Subject: Bench machine for filling cryovials

Hello,

Our cell bank fills 2 mL cryovials by hand, and opening and closing the caps takes longer than the filling. We need a four-channel benchtop machine that takes a closed rack of 24 vials, opens them, fills them and closes them again. We expect to place 60 machines a year.

The rack holds six rows of four and must have the SBS footprint, 127.76 x 85.48 mm. Our vials are 12.4 mm across and 48 mm high when closed, with a keyed foot 9.6 x 4 mm and 3 mm high. Caps are 13.4 mm across, come off in two turns and have a hexagon socket 7.1 mm across flats and 6 mm deep. They must be closed to between 0.06 and 0.10 N m.

Doses run from 0.3 to 1.8 mL, within 5% after calibration, at 0.4 to 0.7 mL/s per vial. A rack at 1 mL each should take under two minutes.

Everything that the cells touch must be thrown away after a batch or stand an autoclave at 121 °C. Staff in gloves must change it without tools, with no hand force above 50 N. The supply bottle needs a GL45 neck and must hold at least 400 mL. It may stand beside the machine, as may waiting racks.

At rest the machine must fit a space 750 mm wide, 340 mm deep and 650 mm high. It must weigh no more than 50 kg. It works at 15 to 30 °C, on a bench or in a safety cabinet, and is wiped with 70% ethanol. A spill of 300 mL under the filling point must not reach the electrics.

We have 230 V mains and no compressed air. An emergency stop must cut the drives, and nothing heavy may drop when power fails.

Regards,
Cell bank operations

# The design

**Where the two minutes go**

The caps decide the layout. I can open one row of four, fill it, close it and move on, or open all 24 together. I take 300 rpm on the motion screws, which gives 40 mm/s on an 8 mm lead and 10 mm/s on a 2 mm lead. The capper and the needles stand 232 mm apart. Working row by row, the rack makes twelve trips, 2.8 m or 70 s. Six capping cycles add 67 s and dosing at 0.4 mL/s adds 15 s, so a rack takes about 150 s. That misses the target.

With all caps off together, the rack goes out 277 mm and back once, 14 s. Four strokes of an 18 mm lift take 7 s, the turning 4 s and the dosing 15 s. That is about 40 s plus pauses, so the head gets 24 spindles.

The needles could come to the rack instead. But at the top of the lift the raised caps leave only 30 mm above the vial necks, and a needle is 52 mm long. So the rack travels: capper tower on the right, pump on the left, one track below both. The head comes down to the rack, because a lift on the carriage would put a motor over the spill tray.

**Twenty-four caps at once**

The rack pitch is 18 mm, so a wheel midway between four spindles sits 12.73 mm from each. Gears of module 0.7 with 18 teeth want 12.6 mm, and the extra 0.13 mm gives about 0.09 mm of backlash. One pinion and eight idlers then turn all 24 spindles the same way at 1:1.

A current limit on the motor cannot set the cap torque, since the first cap to go tight would take the whole drive. Each spindle needs its own clutch. A cross pin in the spindle sits in a notch under its gear. One flank is square and unscrews without slipping; the other is a 49° ramp. The spring is 0.9 mm wire with 14 active coils, about 0.94 N/mm. It is pressed 9.8 mm when fitted and 2.5 mm more as the gear climbs off the pin, 11.6 N. With grease, 11.6 N x 4 mm x tan(49° + 7°) gives 0.07 N m.

The gear motor gives 5 N m at 2.8 A. Limited to 2.4 A, it has about 0.18 N m for each cap before gear losses, so caps closed harder than ours still open. The keyed slots in the rack floor hold the vials against this.

A bit rarely meets its socket squarely. A 2 mm cone on its end finds a cap up to 1.5 mm off centre, and the spindle can slide up 6 mm until the hexagon drops in. If all 24 ride on their caps, the cones still enter 1.6 mm. Each spring is then pressed 9.8 + 4.4 = 14.2 mm, and together they push back with 24 x 13.3 N = 319 N. The head's weight supplies 60 N, so the lift must press 260 N. A 0.55 N m stepper at half torque on a 2 mm lead gives 0.275 x 2π / 0.002 x 0.32, about 275 N, where 0.32 is a cautious efficiency for the screw. The screw's lead angle, 5.2°, is below the friction angle of about 8.5°, so the head should stay up without current.

An O-ring on each bit, 7.5 mm across in a 7.1 mm socket, carries the cap. After closing, an ejector plate strips the caps off. Its 11 mm stroke ends 1 mm below the bit tips. Only the two rods beside its screw guide closely, with 0.1 mm of play; the far two have 0.6 mm, so four bores do not fight each other.

The head also rises 20 mm above its waiting height. To load, the user lifts the rack 30 mm to clear the nest's end walls, and the caps then pass only 2 mm under the bits.

**A tube that is always shut somewhere**

Piston pumps would dose well, but four pistons and their valves would need sterilising after each batch. A peristaltic pump touches the cells only with tubing. Four tubes of 1.6 mm bore and 3.2 mm outside diameter lie over one rotor. The track closes on them over 75°, so the rollers must stand closer than that. Four at 90° would leave a tube open; six at 60° always shut it.

Roller and track leave 1.2 mm, which play and sag open to 1.3 mm. That is 75 to 81% of the two walls. The lid carries the track and rests on the front cheek, so the cheek sets this gap and the user's hand does not. An eccentric cam on an 80 mm lever draws the lid down and stops 7° past centre. One turn moves about 0.21 mL per channel, so 0.4 to 0.7 mL/s needs 114 to 200 rpm.

Two bars hold the tube set, with four thumb screws. The needles end 10 mm above the vial mouths. They lean 20°, and both the jet and a falling drip land inside the 9.4 mm opening.

**Frame, tray and making**

The base is a 19.5 mm aluminium 6061 plate. The track milled into it is also the spill tray. It is 507 x 104 mm, and a weir under the shuttle screw stands 11 mm above its floor. Less the rail and carriage, it holds about 0.5 L before anything runs toward the motor. A 12.7 mm bulkhead carries the head on two rails 110 mm apart.

At 60 machines a year I avoid moulds and dies. Plates, gear case and the pump's bed, cheek and lid are milled and mostly anodised. That asks for round inside corners, and for the gear case's bearings to be bored in one set-up. Covers are 1.52 mm stainless 304, laser cut and bent, with holes clear of the bends. The 1,440 spindles a year are turned in 17-4PH. Their gears are turned and hobbed in 42CrMo4, an unlike steel that is less likely to gall against the 17-4PH idlers. The racks are milled polycarbonate. Rails, motors, screws, the rotor's bearing, the display, the power supply and hoses are bought.

Assembly starts with the base, deck, rail and shuttle. The gear case is filled with spindles, gears and springs, closed, and fitted with the ejector. It goes onto the bulkhead, the head's motors and the lift drive follow, and the bulkhead goes onto the base. The lower covers, pump, upper covers, wiring and screen follow, then the back panel and an earth test. The tube set and bottle come last, and the pump is calibrated by weighing water.

**What the brief gets**

- Size: met, 660 x 300 x 575 mm at rest in a space of 750 x 340 x 650 mm. The 40 mm left in depth is too little for a straight mains plug, so a cord with an angled one comes in the box. The opened pump lever passes the left side by 1 mm, and the tilted screen comes about 100 mm further forward. Bottle and vent filter need about 210 mm beside the machine.
- Mass: 45 kg estimated, to be weighed. The four feet are rated at 20 kg each.
- Rack and vials: met, though loading has only 2 mm to spare under the bits. The rack measures 127.76 x 85.48 mm, with 12.9 mm holes for the 12.4 mm vials and 10 x 4.4 mm slots for their 9.6 x 4 mm feet. The nest leaves 0.64 and 0.72 mm around the SBS footprint. Taller vials need a lower nest.
- Two minutes a rack: about 40 s plus pauses by calculation, to be timed.
- Dose and rate: to be tested. A 0.3 mL dose is under nine roller passes, so the 5% is hardest there.
- Cap torque: missed as drawn. Most clutches should slip near 0.07 N m, which is to be tested. The eight inner gears also drive their neighbours, slide harder and may pass 0.10 N m, so each is checked at assembly. Before release their clutches must slide apart from the gears, so that the neighbours' load stays off them; room for this in the gear case is still to be shown. Weaker springs would not do, since that load comes and goes and the caps would close too loosely without it.
- Sterile path: met by choice of materials, since glass, silicone and polypropylene stand 121 °C. Bottle, cap and their hoses are autoclaved; the tube set arrives sterile and is thrown away.
- Change without tools: met with thumb screws, the pump lever and a quick coupling. The hand forces are to be measured against the 50 N allowed: about 28 N on the pump lever, and 28 N on each side of the bottle cap at 1.5 N m.
- Bottle: met, GL45 and about 500 mL below the shoulder, where 400 mL is asked. About 17 mL stays under the dip hose.
- Spill: the volume is met, with room for about 0.5 L against 300 mL. The screw holes in the tray floor have no seals of their own, so tightness is to be tested.
- Ethanol wipe and 15 to 30 °C: no difficulty expected with these surfaces; the wipe is to be tested on the plastics. For use in a safety cabinet, the machine's effect on the airflow is still to be tested.
- Supply and stop: met. The machine runs on 230 V alone, and motor power passes through the emergency stop's contact.
- Power failure: the head should hold by friction, to be confirmed on the greased screw. If it creeps, the lift motor needs a brake.

Three weak spots remain. The lift has only 6% in hand when every bit rides on its cap. Its motor takes that 260 N as thrust, so it is bought with bearings rated for 300 N. The 6% hangs on an assumed efficiency and leaves out the rails' friction, so the force isn't shown yet: it must be measured before release, and a stronger motor fitted if it falls short. One jammed spindle takes the stalled motor's torque and can bring a 4 mm spindle tail near yield, so spindles are checked after a jam. That is no cure: the tails must become thicker, or the current limit lower if the caps still open with it. And guarding is missed: the loading opening has no guard in front of a head that, with its weight, presses over 300 N. Before release, the opening and the open track need guards that fit the brief's space and cut the motors' power when opened, since a hand can also reach the head through the rack's way out. Still to be worked out are a door that clears the handles and the tilting screen, and a track cover that leaves room to change the tube set. The model does not yet have these guards, nor the clutches that slide apart from the gears.

design.py (build123d, millimetres) builds the pieces and their assembly, and ends with product, the parts list, where each made piece names the folder of its shop programs. Its other words: bodies: what moves as one, the first standing still; joins: how the copies of a body hold; joints: a tree, each at 0 in the pose drawn; stops: copies that meet at the end of a range; couples: gears, screws, belts and cables; followers: pushed along until they touch; springs: their two ends; order: each copy with the way it comes from, and how far; show: about six seconds of the product at work; beside: lies by the product; yearly: how many are made in a year; spec: the ratings, loads, sizes and flows of such a product; harnesses: wires and cables with their ends, holds and runs, cut to length; fills: oil, gas, sand, potting or vacuum in a vessel, not drawn. Part 1 of 3:

FILE: design.py
"""Benchtop cryovial filler: a 24-spindle capper, a rack shuttle and a four-channel peristaltic pump."""
from collections import namedtuple
from math import acos, asin, atan2, cos, degrees, dist, hypot, pi, radians, sin, sqrt, tan

from build123d import *


# Base and covers
WIDTH, HEIGHT, FRONT, BACK = 660, 575, -150, 114
SHEET = 1.52  # 16 gauge
BEND_R, FLANGE, SEAM = 2 * SHEET, 20, 0.5
FOOT_H, FLOOR = 15, 36
BASE_TOP = FLOOR - SHEET
TOWER_X, TOWER_W, TOWER_R, SEAM_Z = 130, 276, 20, 226
TOWER_LEFT, TOWER_RIGHT = TOWER_X - TOWER_W / 2, TOWER_X + TOWER_W / 2
OPENING, POST, POST_H, SILL, LINTEL = 200, 16, 204, 14, 6
POST_X = (OPENING + POST) / 2
HANDLE_D, HANDLE_SPAN, HANDLE_REACH, HANDLE_R, HANDLE_Z, HANDLE_TAP = 9, 78, 25, 14, 123, 8
TIER_R, TIER_Z, TIER_GAP, TIER_TOP, TIER_RETURN = 16, 156, 4, 337, 40
SIDE_W, SIDE_SETBACK, SIDE_TOP, SIDE_FOOT = WIDTH / 2 - TOWER_RIGHT, 62, 553, 16
SIGHT_X, SIGHT_W, SIGHT_T, SIGHTS = 16, 14, 2, [(236, 249), (308, 526)]
BULKHEAD_Y, BULKHEAD_T, BULKHEAD_TOP = -2, 12.7, 426
BULKHEAD_MID, BULKHEAD_BACK = BULKHEAD_Y + BULKHEAD_T / 2, BULKHEAD_Y + BULKHEAD_T
PUMP_PLATE_Y, PUMP_PLATE = -12, (276, 297, 9.53)
BARREL, BUTTON_Z, BUTTON_PITCH, STOP_Z, LAMP_AT = 22, 161, 44, 205, (100, 514)
PANEL_DEEP, GROMMET, CLINCH_HOLE, INLET_CUT, VENT = 30, 20, 4.2, (27.5, 47.5), (50, 4)

# Racks and vials: SBS footprint, cryovial holes
RACK, RACK_Y, PITCH, COLUMNS, ROWS = (127.76, 85.48, 28), -74, 18, 6, 4
POCKET_D, RACK_FLOOR = 12.9, 5
KEY = (10, 4.4, 3)  # slot for the vial's foot
VIAL_D, VIAL_H, SHORT_H, TALL_H, CAP_D, CAP_H = 12.4, 48, 52, 96, 13.4, 15
NECK_D, NECK_H, VIAL_BORE, VIAL_LEAD, BIT_AF, SOCKET = 11, 8, 9.4, 4, 7, 6

# Shuttle
TRACK_LEFT, TRACK_W, TRACK_Z, TRAVEL = -300, 104, 22, 285
WEIR_Z = 33  # under the shuttle screw, it keeps spills in the track and out of the motor's pit
CARRIAGE, CARRIAGE_X, CARRIAGE_Z = (170, 92, 23), -8, 31
CARRIAGE_TOP, CARRIAGE_END = CARRIAGE_Z + CARRIAGE[2], TOWER_X + CARRIAGE_X + CARRIAGE[0] / 2
RAIL_H, RAIL_PITCH, LONG_RAIL, SHORT_RAIL, BLOCK_HOLES = 16, 40, 360, 120, 25  # size 15 miniature rail
SCREW_OFF, SCREW_Z, SCREW_L, TUNNEL_Z, SHUTTLE_MOTOR_X = 28, 39, 540, 45, 280
SCREW_Y = RACK_Y - SCREW_OFF
NEMA17, NEMA17_HOLES, NEMA17_BORE, NEMA23_HOLES, NUT_HOLES, NUT_BORE, NUT_FLANGE, NUT_L = 42.3, 31, 22.2, 47.14, 16, 10.4, 3.5, 15
MOTOR_L, LIFT_MOTOR_L = 40, 48  # frame 17 steppers that hold 0.42 and 0.55 N m
END_BLOCK, BRACKET_W, BRACKET_T = (12, 28, 26), 62, 10
NEST, NEST_ROOM, NEST_Z, NEST_FLOOR = (137, 94, 38), (128.4, 86.2), 97, 8  # SBS nest
NEST_SIDE, NEST_END, NEST_SIDE_H, NEST_NOTCH, NEST_NOTCH_Z, LEAD_IN = 113, 70, 34, 70, 14, 1
NEST_POST_D, NEST_POST_SPAN = 10, 58  # these posts suit the 2 ml vial; for 5 ml the maker fits a lower nest

# Capper head
CASE, CASE_Z, BELLY, CASE_FLOOR, GEAR_ROOM = (186, 92, 62), 190, 10, 20, (110, 74)
EJECTOR, EJECTOR_Z, EJECTOR_LIP, EAR_W, EAR_H, STROKE = (150, 88, 19), 180, (178, 7), 15, 35, 11
STRIPPER, STRIPPER_HOLE = (110, 74), 8.6
LID_Z, LID_T, PLATE_Z, PLATE_T = CASE_Z + CASE[2], 10, 312, 8
YOKE, YOKE_Z, ROD_D, ROD_SEAT, ROD_Y, ROD_Z, EJECT_X = (150, 82, 6), 286, 8, 7.94, 34, 203, 46
ROD_FREE = 8.5  # only the two greased rods beside the eject screw guide, in the gear case; the far two run clear
SLIDE_T, SLIDE_Z, LIFT_RAILS, LIFT_RAIL_Z, LIFT = 10, 200, 110, 282, (-19, 20)
LIFT_PIN, LIFT_SENSOR, END_HOLES = (-28, 232), (28, 333), 168
BIT_Z, BIT_L, NOSE_D, COLLAR_D, COLLAR_H, STEM_D, TAIL_D, SPINDLE_L, FLOAT = 170, 7, 8, 11, 3, 6, 4, 94, 6
BIT_LEAD = 2  # the bit's cone finds a cap that stands 1.5 off centre
RING, RING_Z, RING_GROOVE = (5.5, 1), 3, 1.3  # an O-ring on the bit holds the cap
GEAR_FLOOR = CASE_Z + CASE_FLOOR
MODULE, TEETH, HUB_D, HUB_H, GEAR_H, PIN_D, PIN_L, PIN_RISE = 0.7, 18, 10.5, 3, 12, 2, 10, 1.5
GEAR_D = MODULE * (TEETH + 2)
NOTCH_W, NOTCH_H, RAMP = 2.4, 2.7, 49  # greased, the clutch slips at 0.06 to 0.09 N m, but the eight that drive neighbours may pass 0.10
JOURNAL, IDLER_TEETH, IDLER_SHANK, PINION_D, PINION_L, PINION_NECK, SET_SCREW_Z = 6, (5, 24), 8, 18, 101, (10, 19), 305
PINION_JOURNAL, PINION_SHOULDER = 9, 10.8  # it bears the stalled motor on one mesh
DOWEL_D, DOWEL_SLOT = 4, 6  # one dowel sets the bearing plate's place, the other, in a slot, its angle
SPRING_WIRE, SPRING_D, SPRING_COILS, SPRING_FREE, WASHER_T = 0.9, 8.5, 14, 36, 0.8
SPRING_Z = GEAR_FLOOR + COLLAR_H + GEAR_H
SPRING_L = LID_Z - WASHER_T - SPRING_Z
TAIL_L = BIT_Z + SPINDLE_L - LID_Z + WASHER_T + FLOAT
PLAY, TIGHT, SNUG = 0.05, 0.02, 0.01  # off a running shaft; off a pressed pin's hole; off a bearing's seat
SET_SCREW = (5, 6)

# Pump, about the rotor's axis: x right, y up, z toward the front
PUMP_X, PUMP_Z = -186, 225
PUMP_REAR, PUMP_FRONT = RACK_Y - PUMP_PLATE_Y, 38
BED_LEFT, BED_RIGHT, BED_BOTTOM, BED_IN, BED_OUT, TROUGH = -58, 60, -52, -18, -14, 26
CHEEK_T, CHEEK_TOP, BOSS_R, BOSS_H, RIB_PITCH, GROOVE, BEARING = 9, 18, 27, 2, 7.5, (3.5, 2), (22, 7)  # bearing 608
LID_LEFT, LID_RIGHT, LID_BOTTOM, LID_TOP, LID_R, LID_CUT = -93, 72, -1, 86, 12, (24, 49)
LID_REAR, LID_SLOT, LID_FRONT, PIVOT, KNUCKLE_R, HINGE_D = -32.5, (37.5, 50), 56, (46, 10), 7, 8
CHEEK_SCREWS = [(-51, -31), (52, -23), PIVOT]
ROLLERS, ROLLER_D, ROLLER_CIRCLE, ROLLER_PIN, ROLLER_GAP = 6, 10, 16, 4, 1.2  # play and sag add 0.1 to the gap
ROTOR_D, ROTOR_HUB, ROTOR_CORE, ROTOR_INSIDE, ROTOR_OUTSIDE, ROTOR_SCREW_Z = 41, 20, 18, 31, 36, -55
TUBE_D, TUBE_BORE, WRAP = 3.2, 1.6, (136.4, 61.2)
TRACK_R = ROLLER_CIRCLE + ROLLER_D / 2 + ROLLER_GAP
CAM_AT, CAM_T, CAM_HUB, CAM_NECK, CATCH, CATCH_D, THROW, PAST_CENTRE = (-42, 62), 19.6, 13, 23, 26, 8, 5, 7
LEVER_L, LEVER_D, LEVER_NECK, LEVER_BALL, LEVER_STUD = 80, 12, 16, 27, 12
INLET_BAR, INLET_BAR_X, INLET_STEP, INLET_Y, BAR_L = (29, 16), -74, (13, 6), -12, 72
NEEDLE_BAR, NEEDLE_AT, NEEDLE_LEAN, NEEDLE_D, NEEDLE_BORE, NEEDLE_ENDS = (16, 14), (70, -30), 20, 1.8, 1.2, (-36, 16)
FORK, BARB, HOSE_D, HOSE_BORE, FEED_D = 35, (5, 11), 7.9, 4.8, 4.8

# Screen
BEZEL, BEZEL_NOTCH, WINDOW, SCREEN_ROOM, SCREEN_BACK = (224, 171, 19), (4, 7), (168, 102), (196, 132, 10), (214, 154)
SCREEN_Z, SCREEN_GAP, TILT_Z, SCREEN_CABLE_Z = 328.5, 10, 400, 352
HINGE_W, HINGE_BARREL, HINGE_AXLE, LEAF_T, HINGE_BAR = 80, 9, 5, 3, (220, 40, 8)
BOARD, BOARD_HOLES, STANDOFF = (160, 110, 1.6), (75, 100, 3, 2), 10
MOUNT, TERMINAL_PITCH, SUPPLY_HOLES = (19, 19, 4.5), 9.5, (105, 77)

# Supply bottle: 500 ml, GL45
BOTTLE_AT, BOTTLE_D, BOTTLE_H, GL45, GL45_PITCH = (-457, -60), 86, 176, 45, 4
BOTTLE_OUTER = [(0, 0), (BOTTLE_D / 2, 0, 12), (BOTTLE_D / 2, 104, 28), (20, 137, 5), (20, 141), (24, 143), (24, 146),
                (20, 148), (20, 153), (GL45 / 2, 156), (GL45 / 2, BOTTLE_H)]
BOTTLE_INNER = [(0, 3), (BOTTLE_D / 2 - 3, 3, 9), (BOTTLE_D / 2 - 3, 103, 25), (16, 137, 8), (16, BOTTLE_H)]
BOTTLE_CAP_D, BOTTLE_CAP_H, BOTTLE_CAP_DEEP, CAP_BAND, FLUTES, FLUTE_D, FLUTE_CIRCLE = 54, 27, 23, 6, 24, 5.6, 28.9
PORTS, PORT_D, PORT_BORE, PORT_TOP, DRAW_L, VENT_L = [(-2, -7), (7, 6)], 6, 3, 207, 45, 102
STEM_TIP, STEM_WAIST, STEM_BARB, STEM_GRIP = 4.6, 5, 4, 10  # barb for hose of 4.8 bore
GASKET, GASKET_FITTED = (42, 31, 2), 1.6

UP, DOWN, LEFT, RIGHT, FORE, AFT = (0, 0, 1), (0, 0, -1), (-1, 0, 0), (1, 0, 0), (0, -1, 0), (0, 1, 0)
STAND = (Align.CENTER, Align.CENTER, Align.MIN)
CUT = Mode.SUBTRACT
COARSE = {3: 0.5, 4: 0.7, 5: 0.8, 6: 1, 8: 1.25}
TAP_DRILL = {3: 2.5, 4: 3.3, 5: 4.2, 6: 5, 8: 6.8}
CLEARANCE = {3: 3.4, 4: 4.5, 5: 5.5, 6: 6.6}


def seat(point, way):
    """A place whose z axis points that way."""
    return Plane(point, x_dir=AFT if way[0] else RIGHT, z_dir=way).location


def level(z, x=0, y=0):
    """A place measured from the capper's axis."""
    return Pos(TOWER_X + x, RACK_Y + y, z)


def grid(place, dx, dy, nx=2, ny=2):
    return [place * Pos(dx * (i - (nx - 1) / 2), dy * (j - (ny - 1) / 2)) for i in range(nx) for j in range(ny)]


def pair(place, dx=0, dy=0):
    return [place * Pos(side * dx / 2, side * dy / 2) for side in (-1, 1)]


def polar(radius, angle):
    return radius * cos(radians(angle)), radius * sin(radians(angle))


def leg(fork, angle, reach):
    """A place on a leg of a Y piece, z outward."""
    return fork * Rot(0, 0, angle) * Pos(reach, 0) * Rot(0, 90, 0)


# Where the pieces stand
FLIP = Rot(180, 0, 0)
PUMP = seat((PUMP_X, RACK_Y, PUMP_Z), FORE)
CAM = PUMP * Pos(*CAM_AT, LID_REAR - 0.2 - CAM_T / 2)
NEEDLE = Pos(*NEEDLE_AT) * Rot(0, 0, NEEDLE_LEAN) * Rot(-90, 0, 0)
SCREEN = seat((TOWER_X, FRONT - SCREEN_GAP - SHEET, SCREEN_Z), FORE)
HINGE = seat((TOWER_X, FRONT - SCREEN_GAP / 2, TILT_Z), FORE)
CONTROLLER = seat((TOWER_X, BULKHEAD_BACK + STANDOFF, 160), AFT) * Rot(0, 0, 180)
SUPPLY = seat((TOWER_X, BACK, 400), FORE) * Rot(0, 0, -90)
INLET, EARTH = seat((55, BACK + SHEET, 250), AFT) * Rot(0, 0, 180), seat((115, BACK + SHEET, 235), FORE)
# Back panel and hood enclose the mains and have earth studs; the other covers and the frame are screwed to them in bare threads
STUDS = [EARTH, seat((45, BACK + SHEET, 320), FORE), seat((TOWER_LEFT, 60, 320), RIGHT)]
SHUTTLE_MOTOR = seat((SHUTTLE_MOTOR_X, SCREW_Y, SCREW_Z), LEFT)
LIFT_MOTOR = level(BULKHEAD_TOP + PLATE_T, y=CASE[1] / 2) * FLIP
EJECT_MOTOR, GEAR_MOTOR = level(PLATE_Z + PLATE_T, EJECT_X) * FLIP, level(PLATE_Z + PLATE_T) * FLIP
PUMP_MOTOR = PUMP * Pos(0, 0, PUMP_REAR - PUMP_PLATE[2])
SHUTTLE_NUT = seat((CARRIAGE_END, SCREW_Y, SCREW_Z), RIGHT)
LIFT_NUT, EJECT_NUT = level(PLATE_Z + PLATE_T, y=CASE[1] / 2) * Rot(0, 0, 45), level(YOKE_Z + YOKE[2], EJECT_X)
SHUTTLE_RAIL, LIFT_GUIDES = level(TRACK_Z, -TRAVEL / 2), pair(seat((TOWER_X, BULKHEAD_Y, LIFT_RAIL_Z), FORE) * Rot(0, 0, 90), dy=LIFT_RAILS)
BOTTLE = Pos(*BOTTLE_AT)
COUPLING, FILTER = BOTTLE * Pos(33, PORTS[0][1], 248) * Rot(0, 62, 0), BOTTLE * Pos(-52, PORTS[1][1], 173) * Rot(0, 32, 0)
FORKS = [PUMP * Pos(-176, 6) * Rot(0, 0, -25), PUMP * Pos(-125, 3, -PITCH) * Rot(90, 0, 0), PUMP * Pos(-127, -18, PITCH) * Rot(90, 0, 0)]
CHANNELS = [PITCH * (k - (ROWS - 1) / 2) for k in range(ROWS)]
NEEDLES = [PUMP * Pos(0, 0, z) * NEEDLE for z in CHANNELS]
WELLS = [(PITCH * (i - (COLUMNS - 1) / 2), y) for i in range(COLUMNS) for y in CHANNELS]
IDLERS = [(PITCH * i, PITCH * j) for i in range(-2, 3) for j in (-1, 0, 1) if (i + j) % 2]
RACKS = [level(NEST_Z + NEST_FLOOR), *grid(Pos(367, -239), 129, 86)]
RODS = grid(level(ROD_Z), EJECTOR[0] - EAR_W, 2 * ROD_Y)
POSTS = pair(Pos(TOWER_X, FRONT + SHEET + POST / 2, FLOOR), 2 * POST_X)
BUTTONS = [seat((TOWER_RIGHT + SIDE_W / 2, FRONT, BUTTON_Z - k * BUTTON_PITCH), FORE) for k in range(3)]
STOP, LAMP = seat((TOWER_RIGHT + SIDE_W / 2, FRONT, STOP_Z), FORE), seat((TOWER_X + LAMP_AT[0], FRONT, LAMP_AT[1]), FORE)
SENSORS = [seat((CARRIAGE_END - 8, RACK_Y + CARRIAGE[1] / 2 + 1, FLOOR + 11), AFT),
           seat((TOWER_X + LIFT_SENSOR[0], BULKHEAD_Y - RAIL_H + 1, LIFT_SENSOR[1]), AFT)]
ROLLER_AXES = [PUMP * Pos(*polar(ROLLER_CIRCLE, 90 + 360 * k / ROLLERS)) for k in range(ROLLERS)]
# Cable tie mounts: where each sticks, the way it faces, and the way its wires run
TIES = {
    **{name: ((x, BULKHEAD_BACK, z), AFT, UP) for name, x, z in (
        ("screen high", 60, 380), ("screen low", 60, 255), ("power", 95, 255), ("lift high", 128, 380), ("lift low", 128, 255),
        ("head high", 204, 380), ("head low", 185, 255), ("lamp high", 240, 380), ("lamp low", 215, 255), ("shuttle sensor", 160, 75))},
    "keys": ((235, BULKHEAD_BACK, 125), AFT, RIGHT),
    "head": ((TOWER_X + EJECT_X + NEMA17 / 2, RACK_Y, 348), RIGHT, UP),
    "pump": ((-90, PUMP_PLATE_Y + PUMP_PLATE[2], 170), AFT, RIGHT),
    "deck": ((310, -20, FLOOR), UP, AFT),
    "side": ((WIDTH / 2 - SHEET, -40, 150), LEFT, AFT),
    "hood front": ((60, FRONT + SHEET + HINGE_BAR[2], 420), AFT, UP),
    "hood left": ((TOWER_LEFT + SHEET, -60, 470), RIGHT, AFT),
    "hood right": ((TOWER_RIGHT - SHEET, -50, 490), LEFT, AFT),
    "mains": ((99, BACK, 290), FORE, UP),
}


def wells(*racks, z=0):
    return [rack * Pos(x, y, z) for rack in racks for x, y in WELLS]


PLACES = {
    "Base": Pos(0, 0, FOOT_H), "Deck": Pos(0, 0, BASE_TOP),
    "Foot": grid(Pos(0, (FRONT + BACK) / 2, FOOT_H), WIDTH - 36, BACK - FRONT - 40),
    "Bulkhead": seat((TOWER_X, BULKHEAD_BACK, FLOOR), FORE),
    "Pump plate": seat(((TOWER_LEFT - WIDTH / 2) / 2, PUMP_PLATE_Y + PUMP_PLATE[2], FLOOR), FORE),
    "Front post": POSTS, "Handle": pair(Pos(TOWER_X, FRONT + SHEET, HANDLE_Z), 2 * POST_X),
    "Left cheek": Pos(TOWER_X, 0, FLOOR), "Right cheek": Pos(TOWER_X, 0, FLOOR),
    "Hood": Pos(TOWER_X, 0, SEAM_Z + SEAM), "Hood top": Pos(TOWER_X, 0, HEIGHT - SHEET),
    "Lower tier": Pos(0, 0, FLOOR), "Upper tier": Pos(0, 0, TIER_Z + TIER_GAP), "Tier top": Pos(0, 0, TIER_TOP - SHEET),
    "Side case": Pos(TOWER_RIGHT, 0, 0), "Side wall": Pos(TOWER_RIGHT, 0, 0),
    "Sight glass": seat((TOWER_RIGHT + SIGHT_X, FRONT + SIDE_SETBACK + SHEET, (SIGHTS[0][0] + SIGHTS[1][1]) / 2), AFT),
    "Back panel": seat((0, BACK + SHEET, 0), FORE),
    "Shuttle rail": SHUTTLE_RAIL, "Shuttle block": level(TRACK_Z), "Carriage": level(CARRIAGE_Z),
    "Nest post": grid(level(CARRIAGE_TOP), NEST_POST_SPAN, 2 * SCREW_OFF), "Nest": level(NEST_Z),
    "Shuttle motor": SHUTTLE_MOTOR, "Shuttle screw": SHUTTLE_MOTOR, "Shuttle nut": SHUTTLE_NUT, "Shuttle bracket": SHUTTLE_MOTOR,
    "End block": Pos(CARRIAGE_END - CARRIAGE[0] - TRAVEL - END_BLOCK[0] / 2, SCREW_Y, TRACK_Z),
    "Lift rail": LIFT_GUIDES, "Lift block": LIFT_GUIDES, "Slide plate": seat((TOWER_X, BULKHEAD_Y - RAIL_H, SLIDE_Z), FORE),
    "Lift stop pin": seat((TOWER_X + LIFT_PIN[0], BULKHEAD_Y + 9, LIFT_PIN[1]), FORE),
    "Lift motor": LIFT_MOTOR, "Lift screw": LIFT_MOTOR, "Lift nut": LIFT_NUT, "Lift bracket": level(BULKHEAD_TOP, y=CASE[1] / 2),
    "Gear case": level(CASE_Z), "Bearing plate": level(LID_Z), "Case dowel": pair(level(LID_Z - 8), END_HOLES),
    "Pillar": pair(level(LID_Z + LID_T, y=-37), END_HOLES), "Motor plate": level(PLATE_Z),
    "Spindle": wells(level(BIT_Z)), "Clutch gear": wells(level(GEAR_FLOOR + COLLAR_H)),
    "Clutch pin": [p * seat((PIN_L / 2, 0, PIN_RISE), RIGHT) for p in wells(level(GEAR_FLOOR + COLLAR_H))],
    "Bit ring": wells(level(BIT_Z + RING_Z)), "Clutch spring": wells(level(SPRING_Z)), "Thrust washer": wells(level(LID_Z - WASHER_T)),
    "Idler": [level(GEAR_FLOOR, x, y) for x, y in IDLERS], "Pinion": level(GEAR_FLOOR),
    "Gear motor": GEAR_MOTOR, "Gear motor shaft": GEAR_MOTOR,
    "Set screw": [level(SET_SCREW_Z) * seat((3 + SET_SCREW[1], 0, 0), RIGHT), PUMP * seat((3.5 + SET_SCREW[1], 0, ROTOR_SCREW_Z), RIGHT)],
    "Ejector": level(EJECTOR_Z), "Stripper": level(EJECTOR_Z), "Ejector rod": RODS, "Yoke": level(YOKE_Z),
    "Eject motor": EJECT_MOTOR, "Eject screw": EJECT_MOTOR, "Eject nut": EJECT_NUT,
    "Pump bed": PUMP, "Pump cheek": PUMP, "Pump lid": PUMP, "Hinge pin": PUMP * Pos(*PIVOT), "Rotor": PUMP,
    "Roller": ROLLER_AXES, "Roller pin": [p * Pos(0, 0, 1 - ROTOR_OUTSIDE) for p in ROLLER_AXES],
    "Bearing inner ring": PUMP * Pos(0, 0, PUMP_FRONT), "Bearing outer ring": PUMP * Pos(0, 0, PUMP_FRONT),
    "Pump motor": PUMP_MOTOR, "Pump motor shaft": PUMP_MOTOR,
    "Latch cam": CAM, "Lever": CAM * seat((0, CAM_NECK, 0), AFT), "Shoulder screw": PUMP * Pos(*CAM_AT, LID_REAR) * FLIP,
    "Catch pin": PUMP_MOTOR * Pos(CAM_AT[0], CAM_AT[1] - CATCH),
    "Lever stop pin": PUMP * Pos(CAM_AT[0] + 18, CAM_AT[1] + CAM_HUB + 2.5, LID_REAR - 10),
    "Inlet bar": PUMP, "Needle bar": PUMP, "Needle": NEEDLES,
    **dict.fromkeys(["Pump tube A", "Pump tube B", "Pump tube C", "Pump tube D", "Rear branch hose", "Front branch hose"], PUMP),
    **dict.fromkeys(["Bottle", "Feed hose", "Supply hose", "Vent hose", "Dip hose"], BOTTLE),
    "Y piece": FORKS, "Feed tie": leg(FORKS[0], 180, sum(BARB) / 2),
    "Hose tie": [leg(fork, angle, sum(BARB) / 2) for fork in FORKS for angle in (180, -FORK, FORK)][1:]
    + [PUMP * seat((INLET_BAR_X - 2.5, INLET_Y, z), LEFT) for z in CHANNELS] + [p * Pos(0, 0, NEEDLE_ENDS[1] - 3.5) for p in NEEDLES],
    "Coupling": COUPLING, "Coupling latch": COUPLING, "Vent filter": FILTER,
    "Bottle cap": BOTTLE * Pos(0, 0, BOTTLE_H + GASKET_FITTED - BOTTLE_CAP_DEEP), "Cap gasket": BOTTLE * Pos(0, 0, BOTTLE_H + GASKET_FITTED),
    "Draw stem": BOTTLE * Pos(*PORTS[0], PORT_TOP - DRAW_L), "Vent stem": BOTTLE * Pos(*PORTS[1], PORT_TOP - VENT_L),
    "Bezel": SCREEN, "Screen back": SCREEN * Pos(0, 0, -SHEET),
    "Display": SCREEN * Pos(0, 0, SCREEN_ROOM[2]), "Display glass": SCREEN * Pos(0, 0, SCREEN_ROOM[2]),
    "Hinge bar": seat((TOWER_X, FRONT + SHEET, TILT_Z + 22), AFT),
    "Hinge fixed leaf": HINGE, "Hinge moving leaf": HINGE, "Bumper": pair(SCREEN * Pos(0, -60, -SHEET) * FLIP, 170),
    "Button body": BUTTONS, "Button": BUTTONS, "Emergency stop body": STOP, "Emergency stop head": STOP,
    "Lamp body": LAMP, "Lamp lens": LAMP, "Panel nut": [p * Pos(0, 0, -SHEET) * FLIP for p in (*BUTTONS, STOP, LAMP)],
    "Home sensor": SENSORS, "Sensor nut": [seat((p.position.X, BULKHEAD_BACK, p.position.Z), AFT) for p in SENSORS],
    "Controller board": CONTROLLER, "Standoff": grid(CONTROLLER * Pos(0, 0, -STANDOFF), *BOARD_HOLES),
    "Power supply": SUPPLY, "Mains inlet": INLET, "Earth stud": STUDS, "Earth nut": [p * Pos(0, 0, SHEET + WASHER_T) for p in STUDS],
    "Earth washer": [p * Pos(0, 0, SHEET) for p in STUDS], "Supply washer": grid(SUPPLY * Pos(0, 0, -SHEET) * FLIP, *SUPPLY_HOLES),
    "Grommet": [seat((TOWER_LEFT, 45, 130), RIGHT), seat((TOWER_RIGHT, 45, 75), LEFT), seat((TOWER_RIGHT, 45, 160), LEFT),
                seat((TOWER_X, FRONT, SCREEN_CABLE_Z), AFT), seat((TOWER_X, FRONT - SCREEN_GAP, SCREEN_CABLE_Z), FORE)],
    "Tie mount": [seat(point, way) for point, way, _ in TIES.values()],
    "Rack": RACKS, "Vial": wells(RACKS[0], z=RACK_FLOOR), "Vial cap": wells(RACKS[0], z=RACK_FLOOR + VIAL_H - CAP_H),
    "Short white vial": wells(*RACKS[1:3], z=RACK_FLOOR), "Tall white vial": wells(RACKS[3], z=RACK_FLOOR),
    "Tall vial": wells(RACKS[4], z=RACK_FLOOR), "Tall vial cap": wells(RACKS[4], z=RACK_FLOOR + TALL_H - CAP_H),
}


def places(name):
    return PLACES[name] if isinstance(PLACES[name], list) else [PLACES[name]]


def under(seats, z):
    """Seats of screws that go up into these places from the height z."""
    return [seat((p.position.X, p.position.Y, z), DOWN) for p in seats]


Screws = namedtuple("Screws", "kind d length seats")
SOCKET_CAP, BUTTON_HEAD, COUNTERSUNK, THUMB = "ISO4762", "ISO7380", "ISO10642", "knurled brass thumb screw"
BACK_HOLES = {"Base": [(-200, 25), (200, 25)], "Lower tier": [(-318, 100)], "Upper tier": [(-318, 185), (-318, 315)],
              "Left cheek": [(4, 130)], "Right cheek": [(256, 130)], "Side wall": [(318, 100), (318, 500)],
              "Hood": [(x, z) for x in (4, 256) for z in (260, 550)]}
# Screws on the head, shuttle, pump and hinge, the set screws and the lever go in with medium threadlocker
SCREWS = {
    "Foot screw": Screws(SOCKET_CAP, 5, 12, under(PLACES["Foot"], FOOT_H - 4)),
    "Bulkhead screw": Screws(SOCKET_CAP, 6, 25, under(grid(Pos(TOWER_X, BULKHEAD_MID), 110, 0, 3, 1), FOOT_H + 8)),
    "Pump plate screw": Screws(SOCKET_CAP, 5, 25, under(grid(PLACES["Pump plate"] * Pos(0, 0, PUMP_PLATE[2] / 2), 120, 0, 3, 1), FOOT_H + 8)),
    "Post screw": Screws(SOCKET_CAP, 6, 25, under(POSTS, FOOT_H + 8)),
    "Side case screw": Screws(SOCKET_CAP, 3, 16, under(pair(Pos(TOWER_RIGHT + 16, FRONT + 10), 16), FOOT_H + 8)),
    "Handle screw": Screws(BUTTON_HEAD, 4, 22, grid(seat((TOWER_X, FRONT + SHEET + POST, HANDLE_Z), AFT), 2 * POST_X, HANDLE_SPAN)),
    "Hood screw": Screws(BUTTON_HEAD, 4, 8, pair(seat((TOWER_X, FRONT, SEAM_Z + 7), FORE), 2 * POST_X)),
    "Cover screw": Screws(BUTTON_HEAD, 4, 10, [seat((TOWER_LEFT, BULKHEAD_MID, 400), LEFT),
                                               *[seat((TOWER_RIGHT, BULKHEAD_MID, z), RIGHT) for z in (400, 260, 200, 60)]]),
    "Tier screw": Screws(BUTTON_HEAD, 4, 10, [seat((TOWER_LEFT - SHEET, BULKHEAD_MID, z), LEFT) for z in (85, 135, 190, 300)]),
    "Back screw": Screws(BUTTON_HEAD, 3, 6, [seat((x, BACK + SHEET, z), AFT) for row in BACK_HOLES.values() for x, z in row]),
    "Shuttle rail screw": Screws(SOCKET_CAP, 3, 12, grid(SHUTTLE_RAIL * Pos(0, 0, 5.5), RAIL_PITCH, 0, LONG_RAIL // RAIL_PITCH, 1)),
    "Lift rail screw": Screws(SOCKET_CAP, 3, 12, [s for p in LIFT_GUIDES for s in grid(p * Pos(0, 0, 5.5), RAIL_PITCH, 0, 3, 1)]),
    "Carriage screw": Screws(SOCKET_CAP, 3, 16, grid(level(TRACK_Z + RAIL_H + 12.5), BLOCK_HOLES, BLOCK_HOLES)),
    "Slide screw": Screws(SOCKET_CAP, 3, 10, [s for p in LIFT_GUIDES for s in grid(p * Pos(0, 0, RAIL_H + 6.5), BLOCK_HOLES, BLOCK_HOLES)]),
    "Nest post screw": Screws(COUNTERSUNK, 4, 16, under(PLACES["Nest post"], TUNNEL_Z)),
    "Nest screw": Screws(COUNTERSUNK, 4, 16, grid(RACKS[0], NEST_POST_SPAN, 2 * SCREW_OFF)),
    "End block screw": Screws(COUNTERSUNK, 4, 16, under(pair(PLACES["End block"], dy=18), FOOT_H)),
    "Shuttle bracket screw": Screws(SOCKET_CAP, 4, 35, pair(Pos(SHUTTLE_MOTOR_X - BRACKET_T / 2, SCREW_Y, SCREW_Z + 21), dy=53)),
    "Shuttle motor screw": Screws(SOCKET_CAP, 3, 10, grid(SHUTTLE_MOTOR * Pos(0, 0, 6), NEMA17_HOLES, NEMA17_HOLES)),
    "Lift motor screw": Screws(SOCKET_CAP, 3, 12, grid(LIFT_MOTOR * Pos(0, 0, PLATE_T), NEMA17_HOLES, NEMA17_HOLES)),
    "Eject motor screw": Screws(SOCKET_CAP, 3, 12, grid(EJECT_MOTOR * Pos(0, 0, PLATE_T), NEMA17_HOLES, NEMA17_HOLES)),
    "Gear motor screw": Screws(SOCKET_CAP, 4, 14, [GEAR_MOTOR * Pos(*polar(16, 45 + 90 * k), PLATE_T) for k in range(4)]),
    "Shuttle nut screw": Screws(SOCKET_CAP, 3, 10, pair(SHUTTLE_NUT * Pos(0, 0, NUT_FLANGE), NUT_HOLES)),  # two of its four holes
    "Lift nut screw": Screws(SOCKET_CAP, 3, 10, [LIFT_NUT * Pos(*polar(NUT_HOLES / 2, 90 * k), NUT_FLANGE) for k in range(4)]),
    "Eject nut screw": Screws(SOCKET_CAP, 3, 8, [EJECT_NUT * Pos(*polar(NUT_HOLES / 2, 90 * k), NUT_FLANGE) for k in range(4)]),
    "Lift bracket screw": Screws(SOCKET_CAP, 5, 20, pair(Pos(TOWER_X, BULKHEAD_MID, BULKHEAD_TOP + PLATE_T), 48)),
    "Case screw": Screws(SOCKET_CAP, 5, 20, grid(seat((TOWER_X, BULKHEAD_Y - RAIL_H, SLIDE_Z + 25), AFT), END_HOLES, 30)),
    "Bearing plate screw": Screws(SOCKET_CAP, 4, 12, grid(level(LID_Z + 5), END_HOLES, 36)),
    "Motor plate screw": Screws(SOCKET_CAP, 4, 16, pair(level(PLATE_Z + PLATE_T, y=(CASE[1] + SLIDE_T) / 2), END_HOLES)),
    "Pillar screw": Screws(SOCKET_CAP, 5, 16, [p * Pos(0, 0, PLATE_Z + PLATE_T - LID_Z - LID_T) for p in PLACES["Pillar"]]),
    "Yoke screw": Screws(SOCKET_CAP, 4, 12, [p * Pos(0, 0, YOKE_Z + YOKE[2] - ROD_Z) for p in RODS]),
    "Ear screw": Screws(BUTTON_HEAD, 3, 12, [s for way in (FORE, AFT) for s in pair(
        level(ROD_Z + 6) * seat((0, way[1] * EJECTOR[1] / 2, 0), way), EJECTOR[0] - EAR_W)]),
    "Stripper screw": Screws(BUTTON_HEAD, 3, 16, [level(EJECTOR_Z + 13) * seat((0, way[1] * EJECTOR[1] / 2, 0), way) for way in (FORE, AFT)]),
    "Pump motor screw": Screws(SOCKET_CAP, 4, 12, grid(PUMP_MOTOR * Pos(0, 0, -5) * FLIP, NEMA23_HOLES, NEMA23_HOLES)),
    "Bed screw": Screws(SOCKET_CAP, 5, 20, grid(PUMP_MOTOR * Pos(0, -35) * FLIP, 88, 18)),
    "Hinge pin screw": Screws(SOCKET_CAP, 5, 20, [PUMP_MOTOR * Pos(*PIVOT) * FLIP]),
    "Cheek screw": Screws(BUTTON_HEAD, 4, 16, [PUMP * Pos(x, y, PUMP_FRONT + CHEEK_T - GROOVE[1]) for x, y in CHEEK_SCREWS]),
    "Inlet thumb screw": Screws(THUMB, 4, 25, pair(PUMP * seat(
        (INLET_BAR_X + INLET_BAR[0] - 6, BED_IN + INLET_BAR[1] - INLET_STEP[1], 0), AFT), dy=2 * PITCH)),
    "Needle thumb screw": Screws(THUMB, 4, 25, pair(PUMP * seat((BED_RIGHT + NEEDLE_BAR[0], NEEDLE_AT[1], 0), RIGHT), dy=2 * PITCH)),
    "Display screw": Screws(BUTTON_HEAD, 3, 6, grid(PLACES["Display"] * Pos(0, 0, -1.6) * FLIP, 180, 98)),
    "Screen screw": Screws(BUTTON_HEAD, 3, 8, grid(PLACES["Screen back"] * FLIP, SCREEN_BACK[0] - 10, SCREEN_BACK[1] - 10)),
    "Fixed leaf screw": Screws(BUTTON_HEAD, 3, 12, [HINGE * Pos(x, y, LEAF_T - SCREEN_GAP / 2) for x, y in ((-6, 22), (6, 22), (0, 34))]),
    "Moving leaf screw": Screws(BUTTON_HEAD, 3, 6, grid(HINGE * Pos(0, -19, SCREEN_GAP / 2 - 2) * FLIP, 60, 14)),
    "Board screw": Screws(BUTTON_HEAD, 3, 6, grid(CONTROLLER * Pos(0, 0, BOARD[2]), *BOARD_HOLES)),
    "Supply screw": Screws(BUTTON_HEAD, 3, 4, [p * Pos(0, 0, 0.5) for p in PLACES["Supply washer"]]),  # may enter the supply by 2
}
CLINCHED = [*[(sheet, seat((x, BACK - SHEET, z), FORE)) for sheet, row in BACK_HOLES.items() if sheet != "Base" for x, z in row],
            *[("Side case", Pos(p.position.X, p.position.Y, FLOOR + SHEET)) for p in SCREWS["Side case screw"].seats],
            *[("Screen back", p * Pos(0, 0, -2 - SHEET) * FLIP) for p in SCREWS["Moving leaf screw"].seats]]
PLACES.update({name: screws.seats for name, screws in SCREWS.items()}, **{"Clinch nut": [place for _, place in CLINCHED]})


# Features that many pieces share
def on(piece, *names):
    """The places of other pieces, in this piece's coordinates."""
    return [places(piece)[0].inverse() * p for name in names for p in places(name)]


def bore(seats, d, depth, above=0):
    with Locations(*seats), Locations((0, 0, -depth)):
        Cylinder(d / 2, depth + above, align=STAND, mode=CUT)


def clear(piece, *names):
    """Clearance holes, with a countersink or counterbore where the head lies in the piece."""
    for name in names:
        kind, d, length, _ = SCREWS[name]
        bore(on(piece, name), CLEARANCE[d], length)
        if kind == SOCKET_CAP:
            bore(on(piece, name), 1.5 * d + 2, 0, above=8)
        if kind == COUNTERSUNK:
            with Locations(*on(piece, name)), Locations((0, 0, -0.62 * d)):
                Cone(d / 2, 1.12 * d, 0.62 * d, align=STAND, mode=CUT)


def thread(seats, d, depth):
    bore(seats, d, depth)
    bore(seats, TAP_DRILL[d], depth + 2 * COARSE[d])


def tap(piece, *names, through=False):
    for name in names:
        _, d, length, _ = SCREWS[name]
        thread(on(piece, name), d, length + (10 if through else 2 * COARSE[d]))


def clinch_holes(piece):
    bore(on(piece, "Clinch nut"), CLINCH_HOLE, SHEET)


def block(x, y, z, radius=0, mode=Mode.ADD):
    """A box between limits, its upright edges rounded."""
    with BuildSketch(Plane.XY.offset(min(z)), mode=Mode.PRIVATE) as plan, Locations((sum(x) / 2, sum(y) / 2)):
        Rectangle(abs(x[1] - x[0]), abs(y[1] - y[0]))
        if radius:
            fillet(plan.vertices(), radius)
    extrude(plan.sketch, abs(z[1] - z[0]), mode=mode)


def about(size, middle=0):
    return middle - size / 2, middle + size / 2


def route(points, radii):
    """Straights through the points, with a bend of each radius at the corners."""
    points = [Vector(p) for p in points]
    edges, start = [], points[0]
    for before, corner, after, radius in zip(points, points[1:], points[2:], radii):
        u, v = (before - corner).normalized(), (after - corner).normalized()
        half = radians(u.get_angle(v)) / 2
        reach = radius / tan(half)
        edges.append(Edge.make_line(start, corner + u * reach))
        start = corner + v * reach
        if radius:
            edges.append(Edge.make_tangent_arc(corner + u * reach, -u, start))
    return Wire([*edges, Edge.make_line(start, points[-1])])


def line_of(corners):
    """Corners are (x, y) or (x, y, radius)."""
    return route([c[:2] for c in corners], [c[2] if c[2:] else 0 for c in corners[1:]])


def outline(*corners):
    return Face(line_of([*corners, corners[0]]))


def prism(face, z, mode=Mode.ADD):
    extrude(Pos(0, 0, z[0]) * face, z[1] - z[0], dir=UP, mode=mode)


def folded(*corners):
    """The section of a bent sheet; its outside runs anticlockwise through the corners."""
    return Face(line_of(corners).offset_2d(SHEET, side=Side.LEFT))


def turned(*corners):
    revolve(Plane.XZ * outline(*corners), Axis.Z)


def shaft(start, *steps, edge=0.4, lead=0):
    """A stepped shaft with chamfered ends; each step is (diameter, where it ends)."""
    corners, lead = [], lead or edge
    for d, end in steps:
        corners += [(d / 2, corners[-1][1] if corners else start + lead), (d / 2, end)]
    r, end = corners.pop()
    turned((0, start), (steps[0][0] / 2 - lead, start), *corners, (r, end - edge), (r - edge, end), (0, end))


def hexagon(across, z, mode=Mode.ADD):
    prism(outline(*[polar(across / 2 / cos(pi / 6), 60 * k) for k in range(6)]), z, mode)


def cut_teeth(z):
    """Involute gaps of 20 degrees, a tooth on +x."""
    pitch_r = MODULE * TEETH / 2
    base_r, root_r = pitch_r * cos(radians(20)), pitch_r - 1.25 * MODULE

    def flank(r):
        angle = acos(min(1, base_r / r))
        return polar(r, 90 / TEETH + degrees(tan(angle) - angle - tan(radians(20))) + 20)

    with BuildSketch(Plane.XY.offset(z[0]), mode=Mode.PRIVATE) as gap:
        with BuildLine():
            Line((flank(root_r)[0], 0), flank(root_r))
            Line(flank(root_r), flank(base_r))
            ThreePointArc(flank(base_r), flank(pitch_r), flank(GEAR_D / 2))
            Line(flank(GEAR_D / 2), (GEAR_D / 2 + 1, 0))
            mirror(about=Plane.XZ)
        make_face()
    extrude([Rot(0, 0, 360 * (k + 0.5) / TEETH) * gap.sketch.face() for k in range(TEETH)], z[1] - z[0], dir=UP, mode=CUT)


def sleeve(d, hole, z):
    with BuildPart() as piece:
        turned((hole / 2, z[0]), (d / 2, z[0]), (d / 2, z[1]), (hole / 2, z[1]))
    return piece.part


# Frame
def cut_track(floor, weir, motor_floor):
    block((TRACK_LEFT, CARRIAGE_END), about(TRACK_W, RACK_Y), (floor, FLOOR), 5, CUT)
    for end, z in ((CARRIAGE_END + NUT_L, floor), (SHUTTLE_MOTOR_X, weir)):
        block((0, end), about(26, SCREW_Y), (z, FLOOR), 5, CUT)
    block((TOWER_RIGHT - 3, SHUTTLE_MOTOR_X + 43), about(43, SCREW_Y), (motor_floor, FLOOR), 5, CUT)


def make_base():
    with BuildPart() as base:
        block(about(WIDTH), (FRONT, BACK), (0, BASE_TOP - FOOT_H), 2)
        cut_track(TRACK_Z - FOOT_H, WEIR_Z - FOOT_H, 2.5)
        clear("Base", "Bulkhead screw", "Pump plate screw", "Post screw", "Side case screw", "End block screw")
        tap("Base", "Foot screw", "Shuttle bracket screw", "Back screw")
        tap("Base", "Shuttle rail screw", through=True)
    return base.part


def make_deck():
    with BuildPart() as deck:
        block(about(WIDTH), (FRONT, BACK), (0, SHEET), 2)
        cut_track(0, 0, 0)
        block((SHUTTLE_MOTOR_X - BRACKET_T - 1, SHUTTLE_MOTOR_X + 1), about(BRACKET_W + 1, SCREW_Y), (0, SHEET), mode=CUT)
        clear("Deck", "Bulkhead screw", "Pump plate screw", "Post screw", "Side case screw")
    return deck.part


def make_bulkhead():
    with BuildPart() as plate:
        block(about(TOWER_W - 2 * SHEET), (0, BULKHEAD_TOP - FLOOR), (0, BULKHEAD_T))
        tap("Bulkhead", "Bulkhead screw", "Cover screw", "Tier screw", "Lift bracket screw")
        tap("Bulkhead", "Lift rail screw", through=True)
        thread(on("Bulkhead", "Standoff"), 3, 7.5)
        bore(on("Bulkhead", "Sensor nut"), 8, BULKHEAD_T)  # M8 x 1
        bore(on("Bulkhead", "Lift stop pin"), 6 - TIGHT, BULKHEAD_T, above=BULKHEAD_T)
    return plate.part


def make_pump_plate():
    with BuildPart() as plate:
        block(about(PUMP_PLATE[0]), (0, PUMP_PLATE[1]), (0, PUMP_PLATE[2]))
        bore(on("Pump plate", "Pump motor"), 38.2, 0, above=PUMP_PLATE[2])  # NEMA 23 boss
        bore(on("Pump plate", "Catch pin"), CATCH_D - TIGHT, 0, above=PUMP_PLATE[2])
        clear("Pump plate", "Bed screw", "Hinge pin screw")
        tap("Pump plate", "Pump plate screw")
        tap("Pump plate", "Pump motor screw", through=True)
    return plate.part


def make_front_post():
    with BuildPart() as post:
        Box(POST, POST, POST_H, align=STAND)
        clear("Front post", "Handle screw")
        tap("Front post", "Post screw", "Hood screw")
    return post.part


def make_handle():
    low, high = about(HANDLE_SPAN)
    with BuildPart() as handle:
        add(hose(HANDLE_D, 0, [(0, 0, low), (0, -HANDLE_REACH, low), (0, -HANDLE_REACH, high), (0, 0, high)], [HANDLE_R] * 2))
        thread([seat((0, 0, z), AFT) for z in (low, high)], 4, HANDLE_TAP)
    return handle.part


# Covers; on these, the deck and the screen's back, all cut edges are deburred and brushed to R0.3
def tower_side(side):
    """From the rear flange round to the front corner."""
    x = side * TOWER_W / 2
    return [(x - side * FLANGE, BACK), (x, BACK, BEND_R), (x, FRONT, TOWER_R)]


def cheek(name, side, passage, passage_h):
    with BuildPart() as cover:
        prism(folded(*[*tower_side(side), (side * OPENING / 2, FRONT)][::-side]), (0, SEAM_Z - FLOOR))
        block(about(OPENING + 2 * POST), (FRONT, 0), (SILL, SEAM_Z - FLOOR - LINTEL), mode=CUT)
        block(about(TOWER_W), passage, (0, passage_h), mode=CUT)
        bore(on(name, "Grommet"), GROMMET, 0, above=SHEET)
        clear(name, "Cover screw", "Tier screw")
        clinch_holes(name)
    return cover.part


def make_left_cheek():
    return cheek("Left cheek", -1, about(TRACK_W, RACK_Y), 132)  # the rack's way out


def make_right_cheek():
    return cheek("Right cheek", 1, about(14, SCREW_Y), 10)  # the shuttle screw's way in


def make_hood():
    with BuildPart() as hood:
        prism(folded(*tower_side(-1), *tower_side(1)[::-1]), (0, HEIGHT - SHEET - SEAM_Z - SEAM))
        bore(on("Hood", "Lamp body"), BARREL + 0.3, SHEET)
        bore(on("Hood", "Grommet"), GROMMET, 0, above=SHEET)
        clear("Hood", "Hood screw", "Cover screw", "Tier screw", "Fixed leaf screw")
        bore(on("Hood", "Earth stud"), 4, 0, above=SHEET)
        clinch_holes("Hood")
    return hood.part


def make_hood_top():
    left, right = about(TOWER_W)
    with BuildPart() as top:
        prism(outline((left, BACK), (left, FRONT, TOWER_R), (right, FRONT, TOWER_R), (right, BACK)), (0, SHEET))
    return top.part


TIER_FRONT = [(-WIDTH / 2, PUMP_PLATE_Y - SHEET, TIER_R), (TOWER_LEFT, PUMP_PLATE_Y - SHEET, BEND_R)]


def tier(name, height):
    with BuildPart() as cover:
        prism(folded((FLANGE - WIDTH / 2, BACK), (-WIDTH / 2, BACK, BEND_R), *TIER_FRONT, (TOWER_LEFT, PUMP_PLATE_Y + TIER_RETURN)), (0, height))
        clear(name, "Tier screw")
        clinch_holes(name)
    return cover.part


def make_lower_tier():
    return tier("Lower tier", TIER_Z - FLOOR)


def make_upper_tier():
    with BuildPart() as cover:
        add(tier("Upper tier", TIER_TOP - SHEET - TIER_Z - TIER_GAP))
        block((PUMP_X + BED_LEFT - 6, PUMP_X + BED_RIGHT + 6), (FRONT, 0), (0, PUMP_Z + LID_CUT[1] - TIER_Z - TIER_GAP), mode=CUT)
    return cover.part


def make_tier_top():
    with BuildPart() as top:
        prism(outline((-WIDTH / 2, BACK), *TIER_FRONT, (TOWER_LEFT, BACK)), (0, SHEET))
    return top.part


SIDE_STEPS = [(FRONT + SIDE_FOOT, FLOOR), (FRONT, FLOOR, BEND_R), (FRONT, SEAM_Z, BEND_R), (FRONT + SIDE_SETBACK, SEAM_Z, SHEET),
              (FRONT + SIDE_SETBACK, SIDE_TOP, BEND_R), (BACK, SIDE_TOP)]


def make_side_case():
    with BuildPart() as cover:
        extrude(Plane.YZ * folded(*SIDE_STEPS[::-1]), SIDE_W, dir=RIGHT)
        with BuildSketch(Plane.XZ.offset(-FRONT - SIDE_SETBACK)):
            for low, high in SIGHTS:
                with Locations((SIGHT_X, (low + high) / 2)):
                    RectangleRounded(SIGHT_W, high - low, 3)
        extrude(amount=-SHEET, mode=CUT)
        bore(on("Side case", "Button body", "Emergency stop body"), BARREL + 0.3, SHEET)
        clinch_holes("Side case")
    return cover.part


def make_side_wall():
    with BuildPart() as wall:
        prism(folded((SIDE_W, FRONT), (SIDE_W, BACK, BEND_R), (SIDE_W - FLANGE, BACK)), (FLOOR, SIDE_TOP))
        extrude(Plane.YZ * outline((BACK, FLOOR), *SIDE_STEPS[1:]), SIDE_W, dir=RIGHT, mode=Mode.INTERSECT)
        extrude(Plane.YZ * folded(*SIDE_STEPS[::-1]), SIDE_W, dir=RIGHT, mode=CUT)
        clinch_holes("Side wall")
    return wall.part


def make_sight_glass():
    with BuildPart() as glass:
        block(about(SIGHT_W + 14), about(SIGHTS[1][1] - SIGHTS[0][0] + 12), (0, SIGHT_T), 2)
    return glass.part


def make_back_panel():
    left, right = about(WIDTH)
    with BuildPart() as panel:
        prism(outline((left, FOOT_H + 2), (right, FOOT_H + 2), (right, SIDE_TOP), (TOWER_RIGHT, SIDE_TOP), (TOWER_RIGHT, HEIGHT),
                      (TOWER_LEFT, HEIGHT), (TOWER_LEFT, TIER_TOP), (left, TIER_TOP)), (0, SHEET))
        fillet(panel.edges().filter_by(Axis.Z), 2)
        with BuildSketch(), Locations((TOWER_X, 90), (TOWER_X, 520), (PUMP_X, PUMP_Z)), GridLocations(12, 0, 14, 1):
            SlotOverall(*VENT, rotation=90)
        extrude(amount=SHEET, mode=CUT)
        with Locations(*on("Back panel", "Mains inlet")):
            Box(*INLET_CUT, 4 * SHEET, mode=CUT)
        bore(on("Back panel", "Earth stud"), 4, 0, above=SHEET)
        clear("Back panel", "Back screw", "Supply screw")
    return panel.part


# Shuttle
def make_carriage():
    (left, right), depth = about(CARRIAGE[0], CARRIAGE_X), about(CARRIAGE[1])
    with BuildPart() as carriage:
        block((left, right), depth, (0, CARRIAGE[2]), 2)
        block((left, right), about(33), (0, TRACK_Z + RAIL_H - CARRIAGE_Z), mode=CUT)
        block((left, left + 25), depth, (0, TUNNEL_Z - CARRIAGE_Z), mode=CUT)
        for y in about(2 * SCREW_OFF):
            block((left, right - 14), about(13, y), (0, TUNNEL_Z - CARRIAGE_Z), 5, CUT)
        bore(on("Carriage", "Shuttle nut"), NUT_BORE, 20)
        clear("Carriage", "Carriage screw", "Nest post screw")
        tap("Carriage", "Shuttle nut screw")
    return carriage.part


def make_nest_post():
    with BuildPart() as post:
        shaft(0, (NEST_POST_D, NEST_Z - CARRIAGE_TOP))
        tap("Nest post", "Nest post screw", "Nest screw")
    return post.part


def make_nest():
    with BuildPart() as nest:
        Box(*NEST[:2], NEST_FLOOR, align=STAND)
        Box(NEST[0], NEST_END, NEST[2], align=STAND)
        Box(NEST_SIDE, NEST[1], NEST_SIDE_H, align=STAND)
        block(about(NEST_ROOM[0]), about(NEST_ROOM[1]), (NEST_FLOOR, NEST[2]), mode=CUT)
        block(about(NEST_NOTCH), about(NEST[1]), (NEST_NOTCH_Z, NEST[2]), mode=CUT)
        chamfer([e for f in nest.faces().filter_by(Axis.Z) if f.center().Z > NEST_NOTCH_Z + 1 for e in f.edges()], LEAD_IN)
        clear("Nest", "Nest screw")
    return nest.part


def make_shuttle_bracket():
    with BuildPart() as bracket:
        block(about(42), about(42), (0, BRACKET_T))
        block(about(BRACKET_W), (-21, SCREW_Z - BASE_TOP), (0, BRACKET_T))
        with Locations((0, SCREW_Z - BASE_TOP + 3.5)), GridLocations(42, 0, 2, 1):  # reliefs under the wings
            Hole(3.5)
        Hole(NEMA17_BORE / 2)
        clear("Shuttle bracket", "Shuttle motor screw", "Shuttle bracket screw")
    return bracket.part


def make_end_block():
    with BuildPart() as bearing:
        Box(*END_BLOCK, align=STAND)
        bore(on("End block", "Shuttle screw"), 8.2, 0, above=WIDTH)
        tap("End block", "End block screw")
    return bearing.part


# Capper head
def make_gear_case():
    with BuildPart() as case:
        Box(*CASE, align=STAND)
        Box(EJECTOR[0] + 2, CASE[1], BELLY, align=STAND, mode=CUT)
        with GridLocations(EJECTOR[0] - EAR_W, 0, 2, 1):
            Box(EAR_W + 2, CASE[1], EJECTOR_Z + EAR_H - CASE_Z, align=STAND, mode=CUT)
        block(about(GEAR_ROOM[0]), about(GEAR_ROOM[1]), (CASE_FLOOR, CASE[2]), 10, CUT)
        bore(on("Gear case", "Spindle", "Ejector rod"), NOSE_D, 0, above=SPINDLE_L)
        bore(on("Gear case", "Ejector rod")[:2], ROD_FREE, 0, above=SPINDLE_L)
        bore(on("Gear case", "Idler"), TAIL_D, CASE_FLOOR)
        bore(on("Gear case", "Pinion"), PINION_JOURNAL, CASE_FLOOR)
        bore(on("Gear case", "Case dowel"), DOWEL_D - TIGHT, 2, above=8)
        tap("Gear case", "Case screw", "Bearing plate screw")
    return case.part


def make_bearing_plate():
    left, right = about(END_HOLES)
    with BuildPart() as plate:
        Box(*CASE[:2], LID_T, align=STAND)
        bore(on("Bearing plate", "Spindle", "Idler"), TAIL_D, 0, above=SPINDLE_L)
        bore([(left, 0, LID_T)], DOWEL_D, LID_T)
        with BuildSketch(), Locations((right, 0)):
            SlotOverall(DOWEL_SLOT, DOWEL_D)
        extrude(amount=LID_T, mode=CUT)
        bore(on("Bearing plate", "Ejector rod"), ROD_FREE, 0, above=SPINDLE_L)
        Hole(PINION_D / 2 + 0.25)
        thread(on("Bearing plate", "Pillar"), 5, LID_T)
        clear("Bearing plate", "Bearing plate screw")
    return plate.part


def make_slide_plate():
    height = PLATE_Z - SLIDE_Z
    with BuildPart() as plate:
        block(about(CASE[0]), (0, height), (0, SLIDE_T))
        block(about(28), (60, 2 * height), (0, SLIDE_T), 7, CUT)  # the lift screw dips in here
        with BuildSketch(), Locations((LIFT_PIN[0], LIFT_PIN[1] - SLIDE_Z - sum(LIFT) / 2)):
            SlotOverall(LIFT[1] - LIFT[0] + 6, 8, rotation=90)
        extrude(amount=SLIDE_T, mode=CUT)
        clear("Slide plate", "Slide screw", "Case screw")
        tap("Slide plate", "Motor plate screw")
    return plate.part


def make_motor_plate():
    with BuildPart() as plate:
        block(about(CASE[0]), (-CASE[1] / 2, CASE[1] / 2 + SLIDE_T), (0, PLATE_T), 2)
        Hole(25.2 / 2)  # gear motor's boss
        bore(on("Motor plate", "Eject motor"), NEMA17_BORE, 0, above=PLATE_T)
        bore(on("Motor plate", "Lift nut"), NUT_BORE, PLATE_T)
        clear("Motor plate", "Motor plate screw", "Pillar screw", "Gear motor screw", "Eject motor screw")
        tap("Motor plate", "Lift nut screw", through=True)
    return plate.part


def make_lift_bracket():
    with BuildPart() as plate:
        block(about(64), (-22, BULKHEAD_BACK + 2 - LIFT_MOTOR.position.Y), (0, PLATE_T), 3)
        Hole(NEMA17_BORE / 2)
        clear("Lift bracket", "Lift motor screw", "Lift bracket screw")
    return plate.part

def make_spindle():
    collar = GEAR_FLOOR - BIT_Z
    with BuildPart() as spindle:
        shaft(0, (NOSE_D - PLAY, collar), (COLLAR_D, collar + COLLAR_H), (STEM_D - PLAY, SPINDLE_L - TAIL_L),
              (TAIL_D - PLAY, SPINDLE_L), edge=0.8, lead=BIT_LEAD)
        with PolarLocations(BIT_AF / 2 + 1, 6, start_angle=30):
            Box(2, NOSE_D, BIT_L, align=STAND, mode=CUT)
        add(sleeve(COLLAR_D, RING[0], about(RING_GROOVE, RING_Z)), mode=CUT)
        bore(on("Spindle", "Clutch pin")[:1], PIN_D, PIN_L)
    return spindle.part
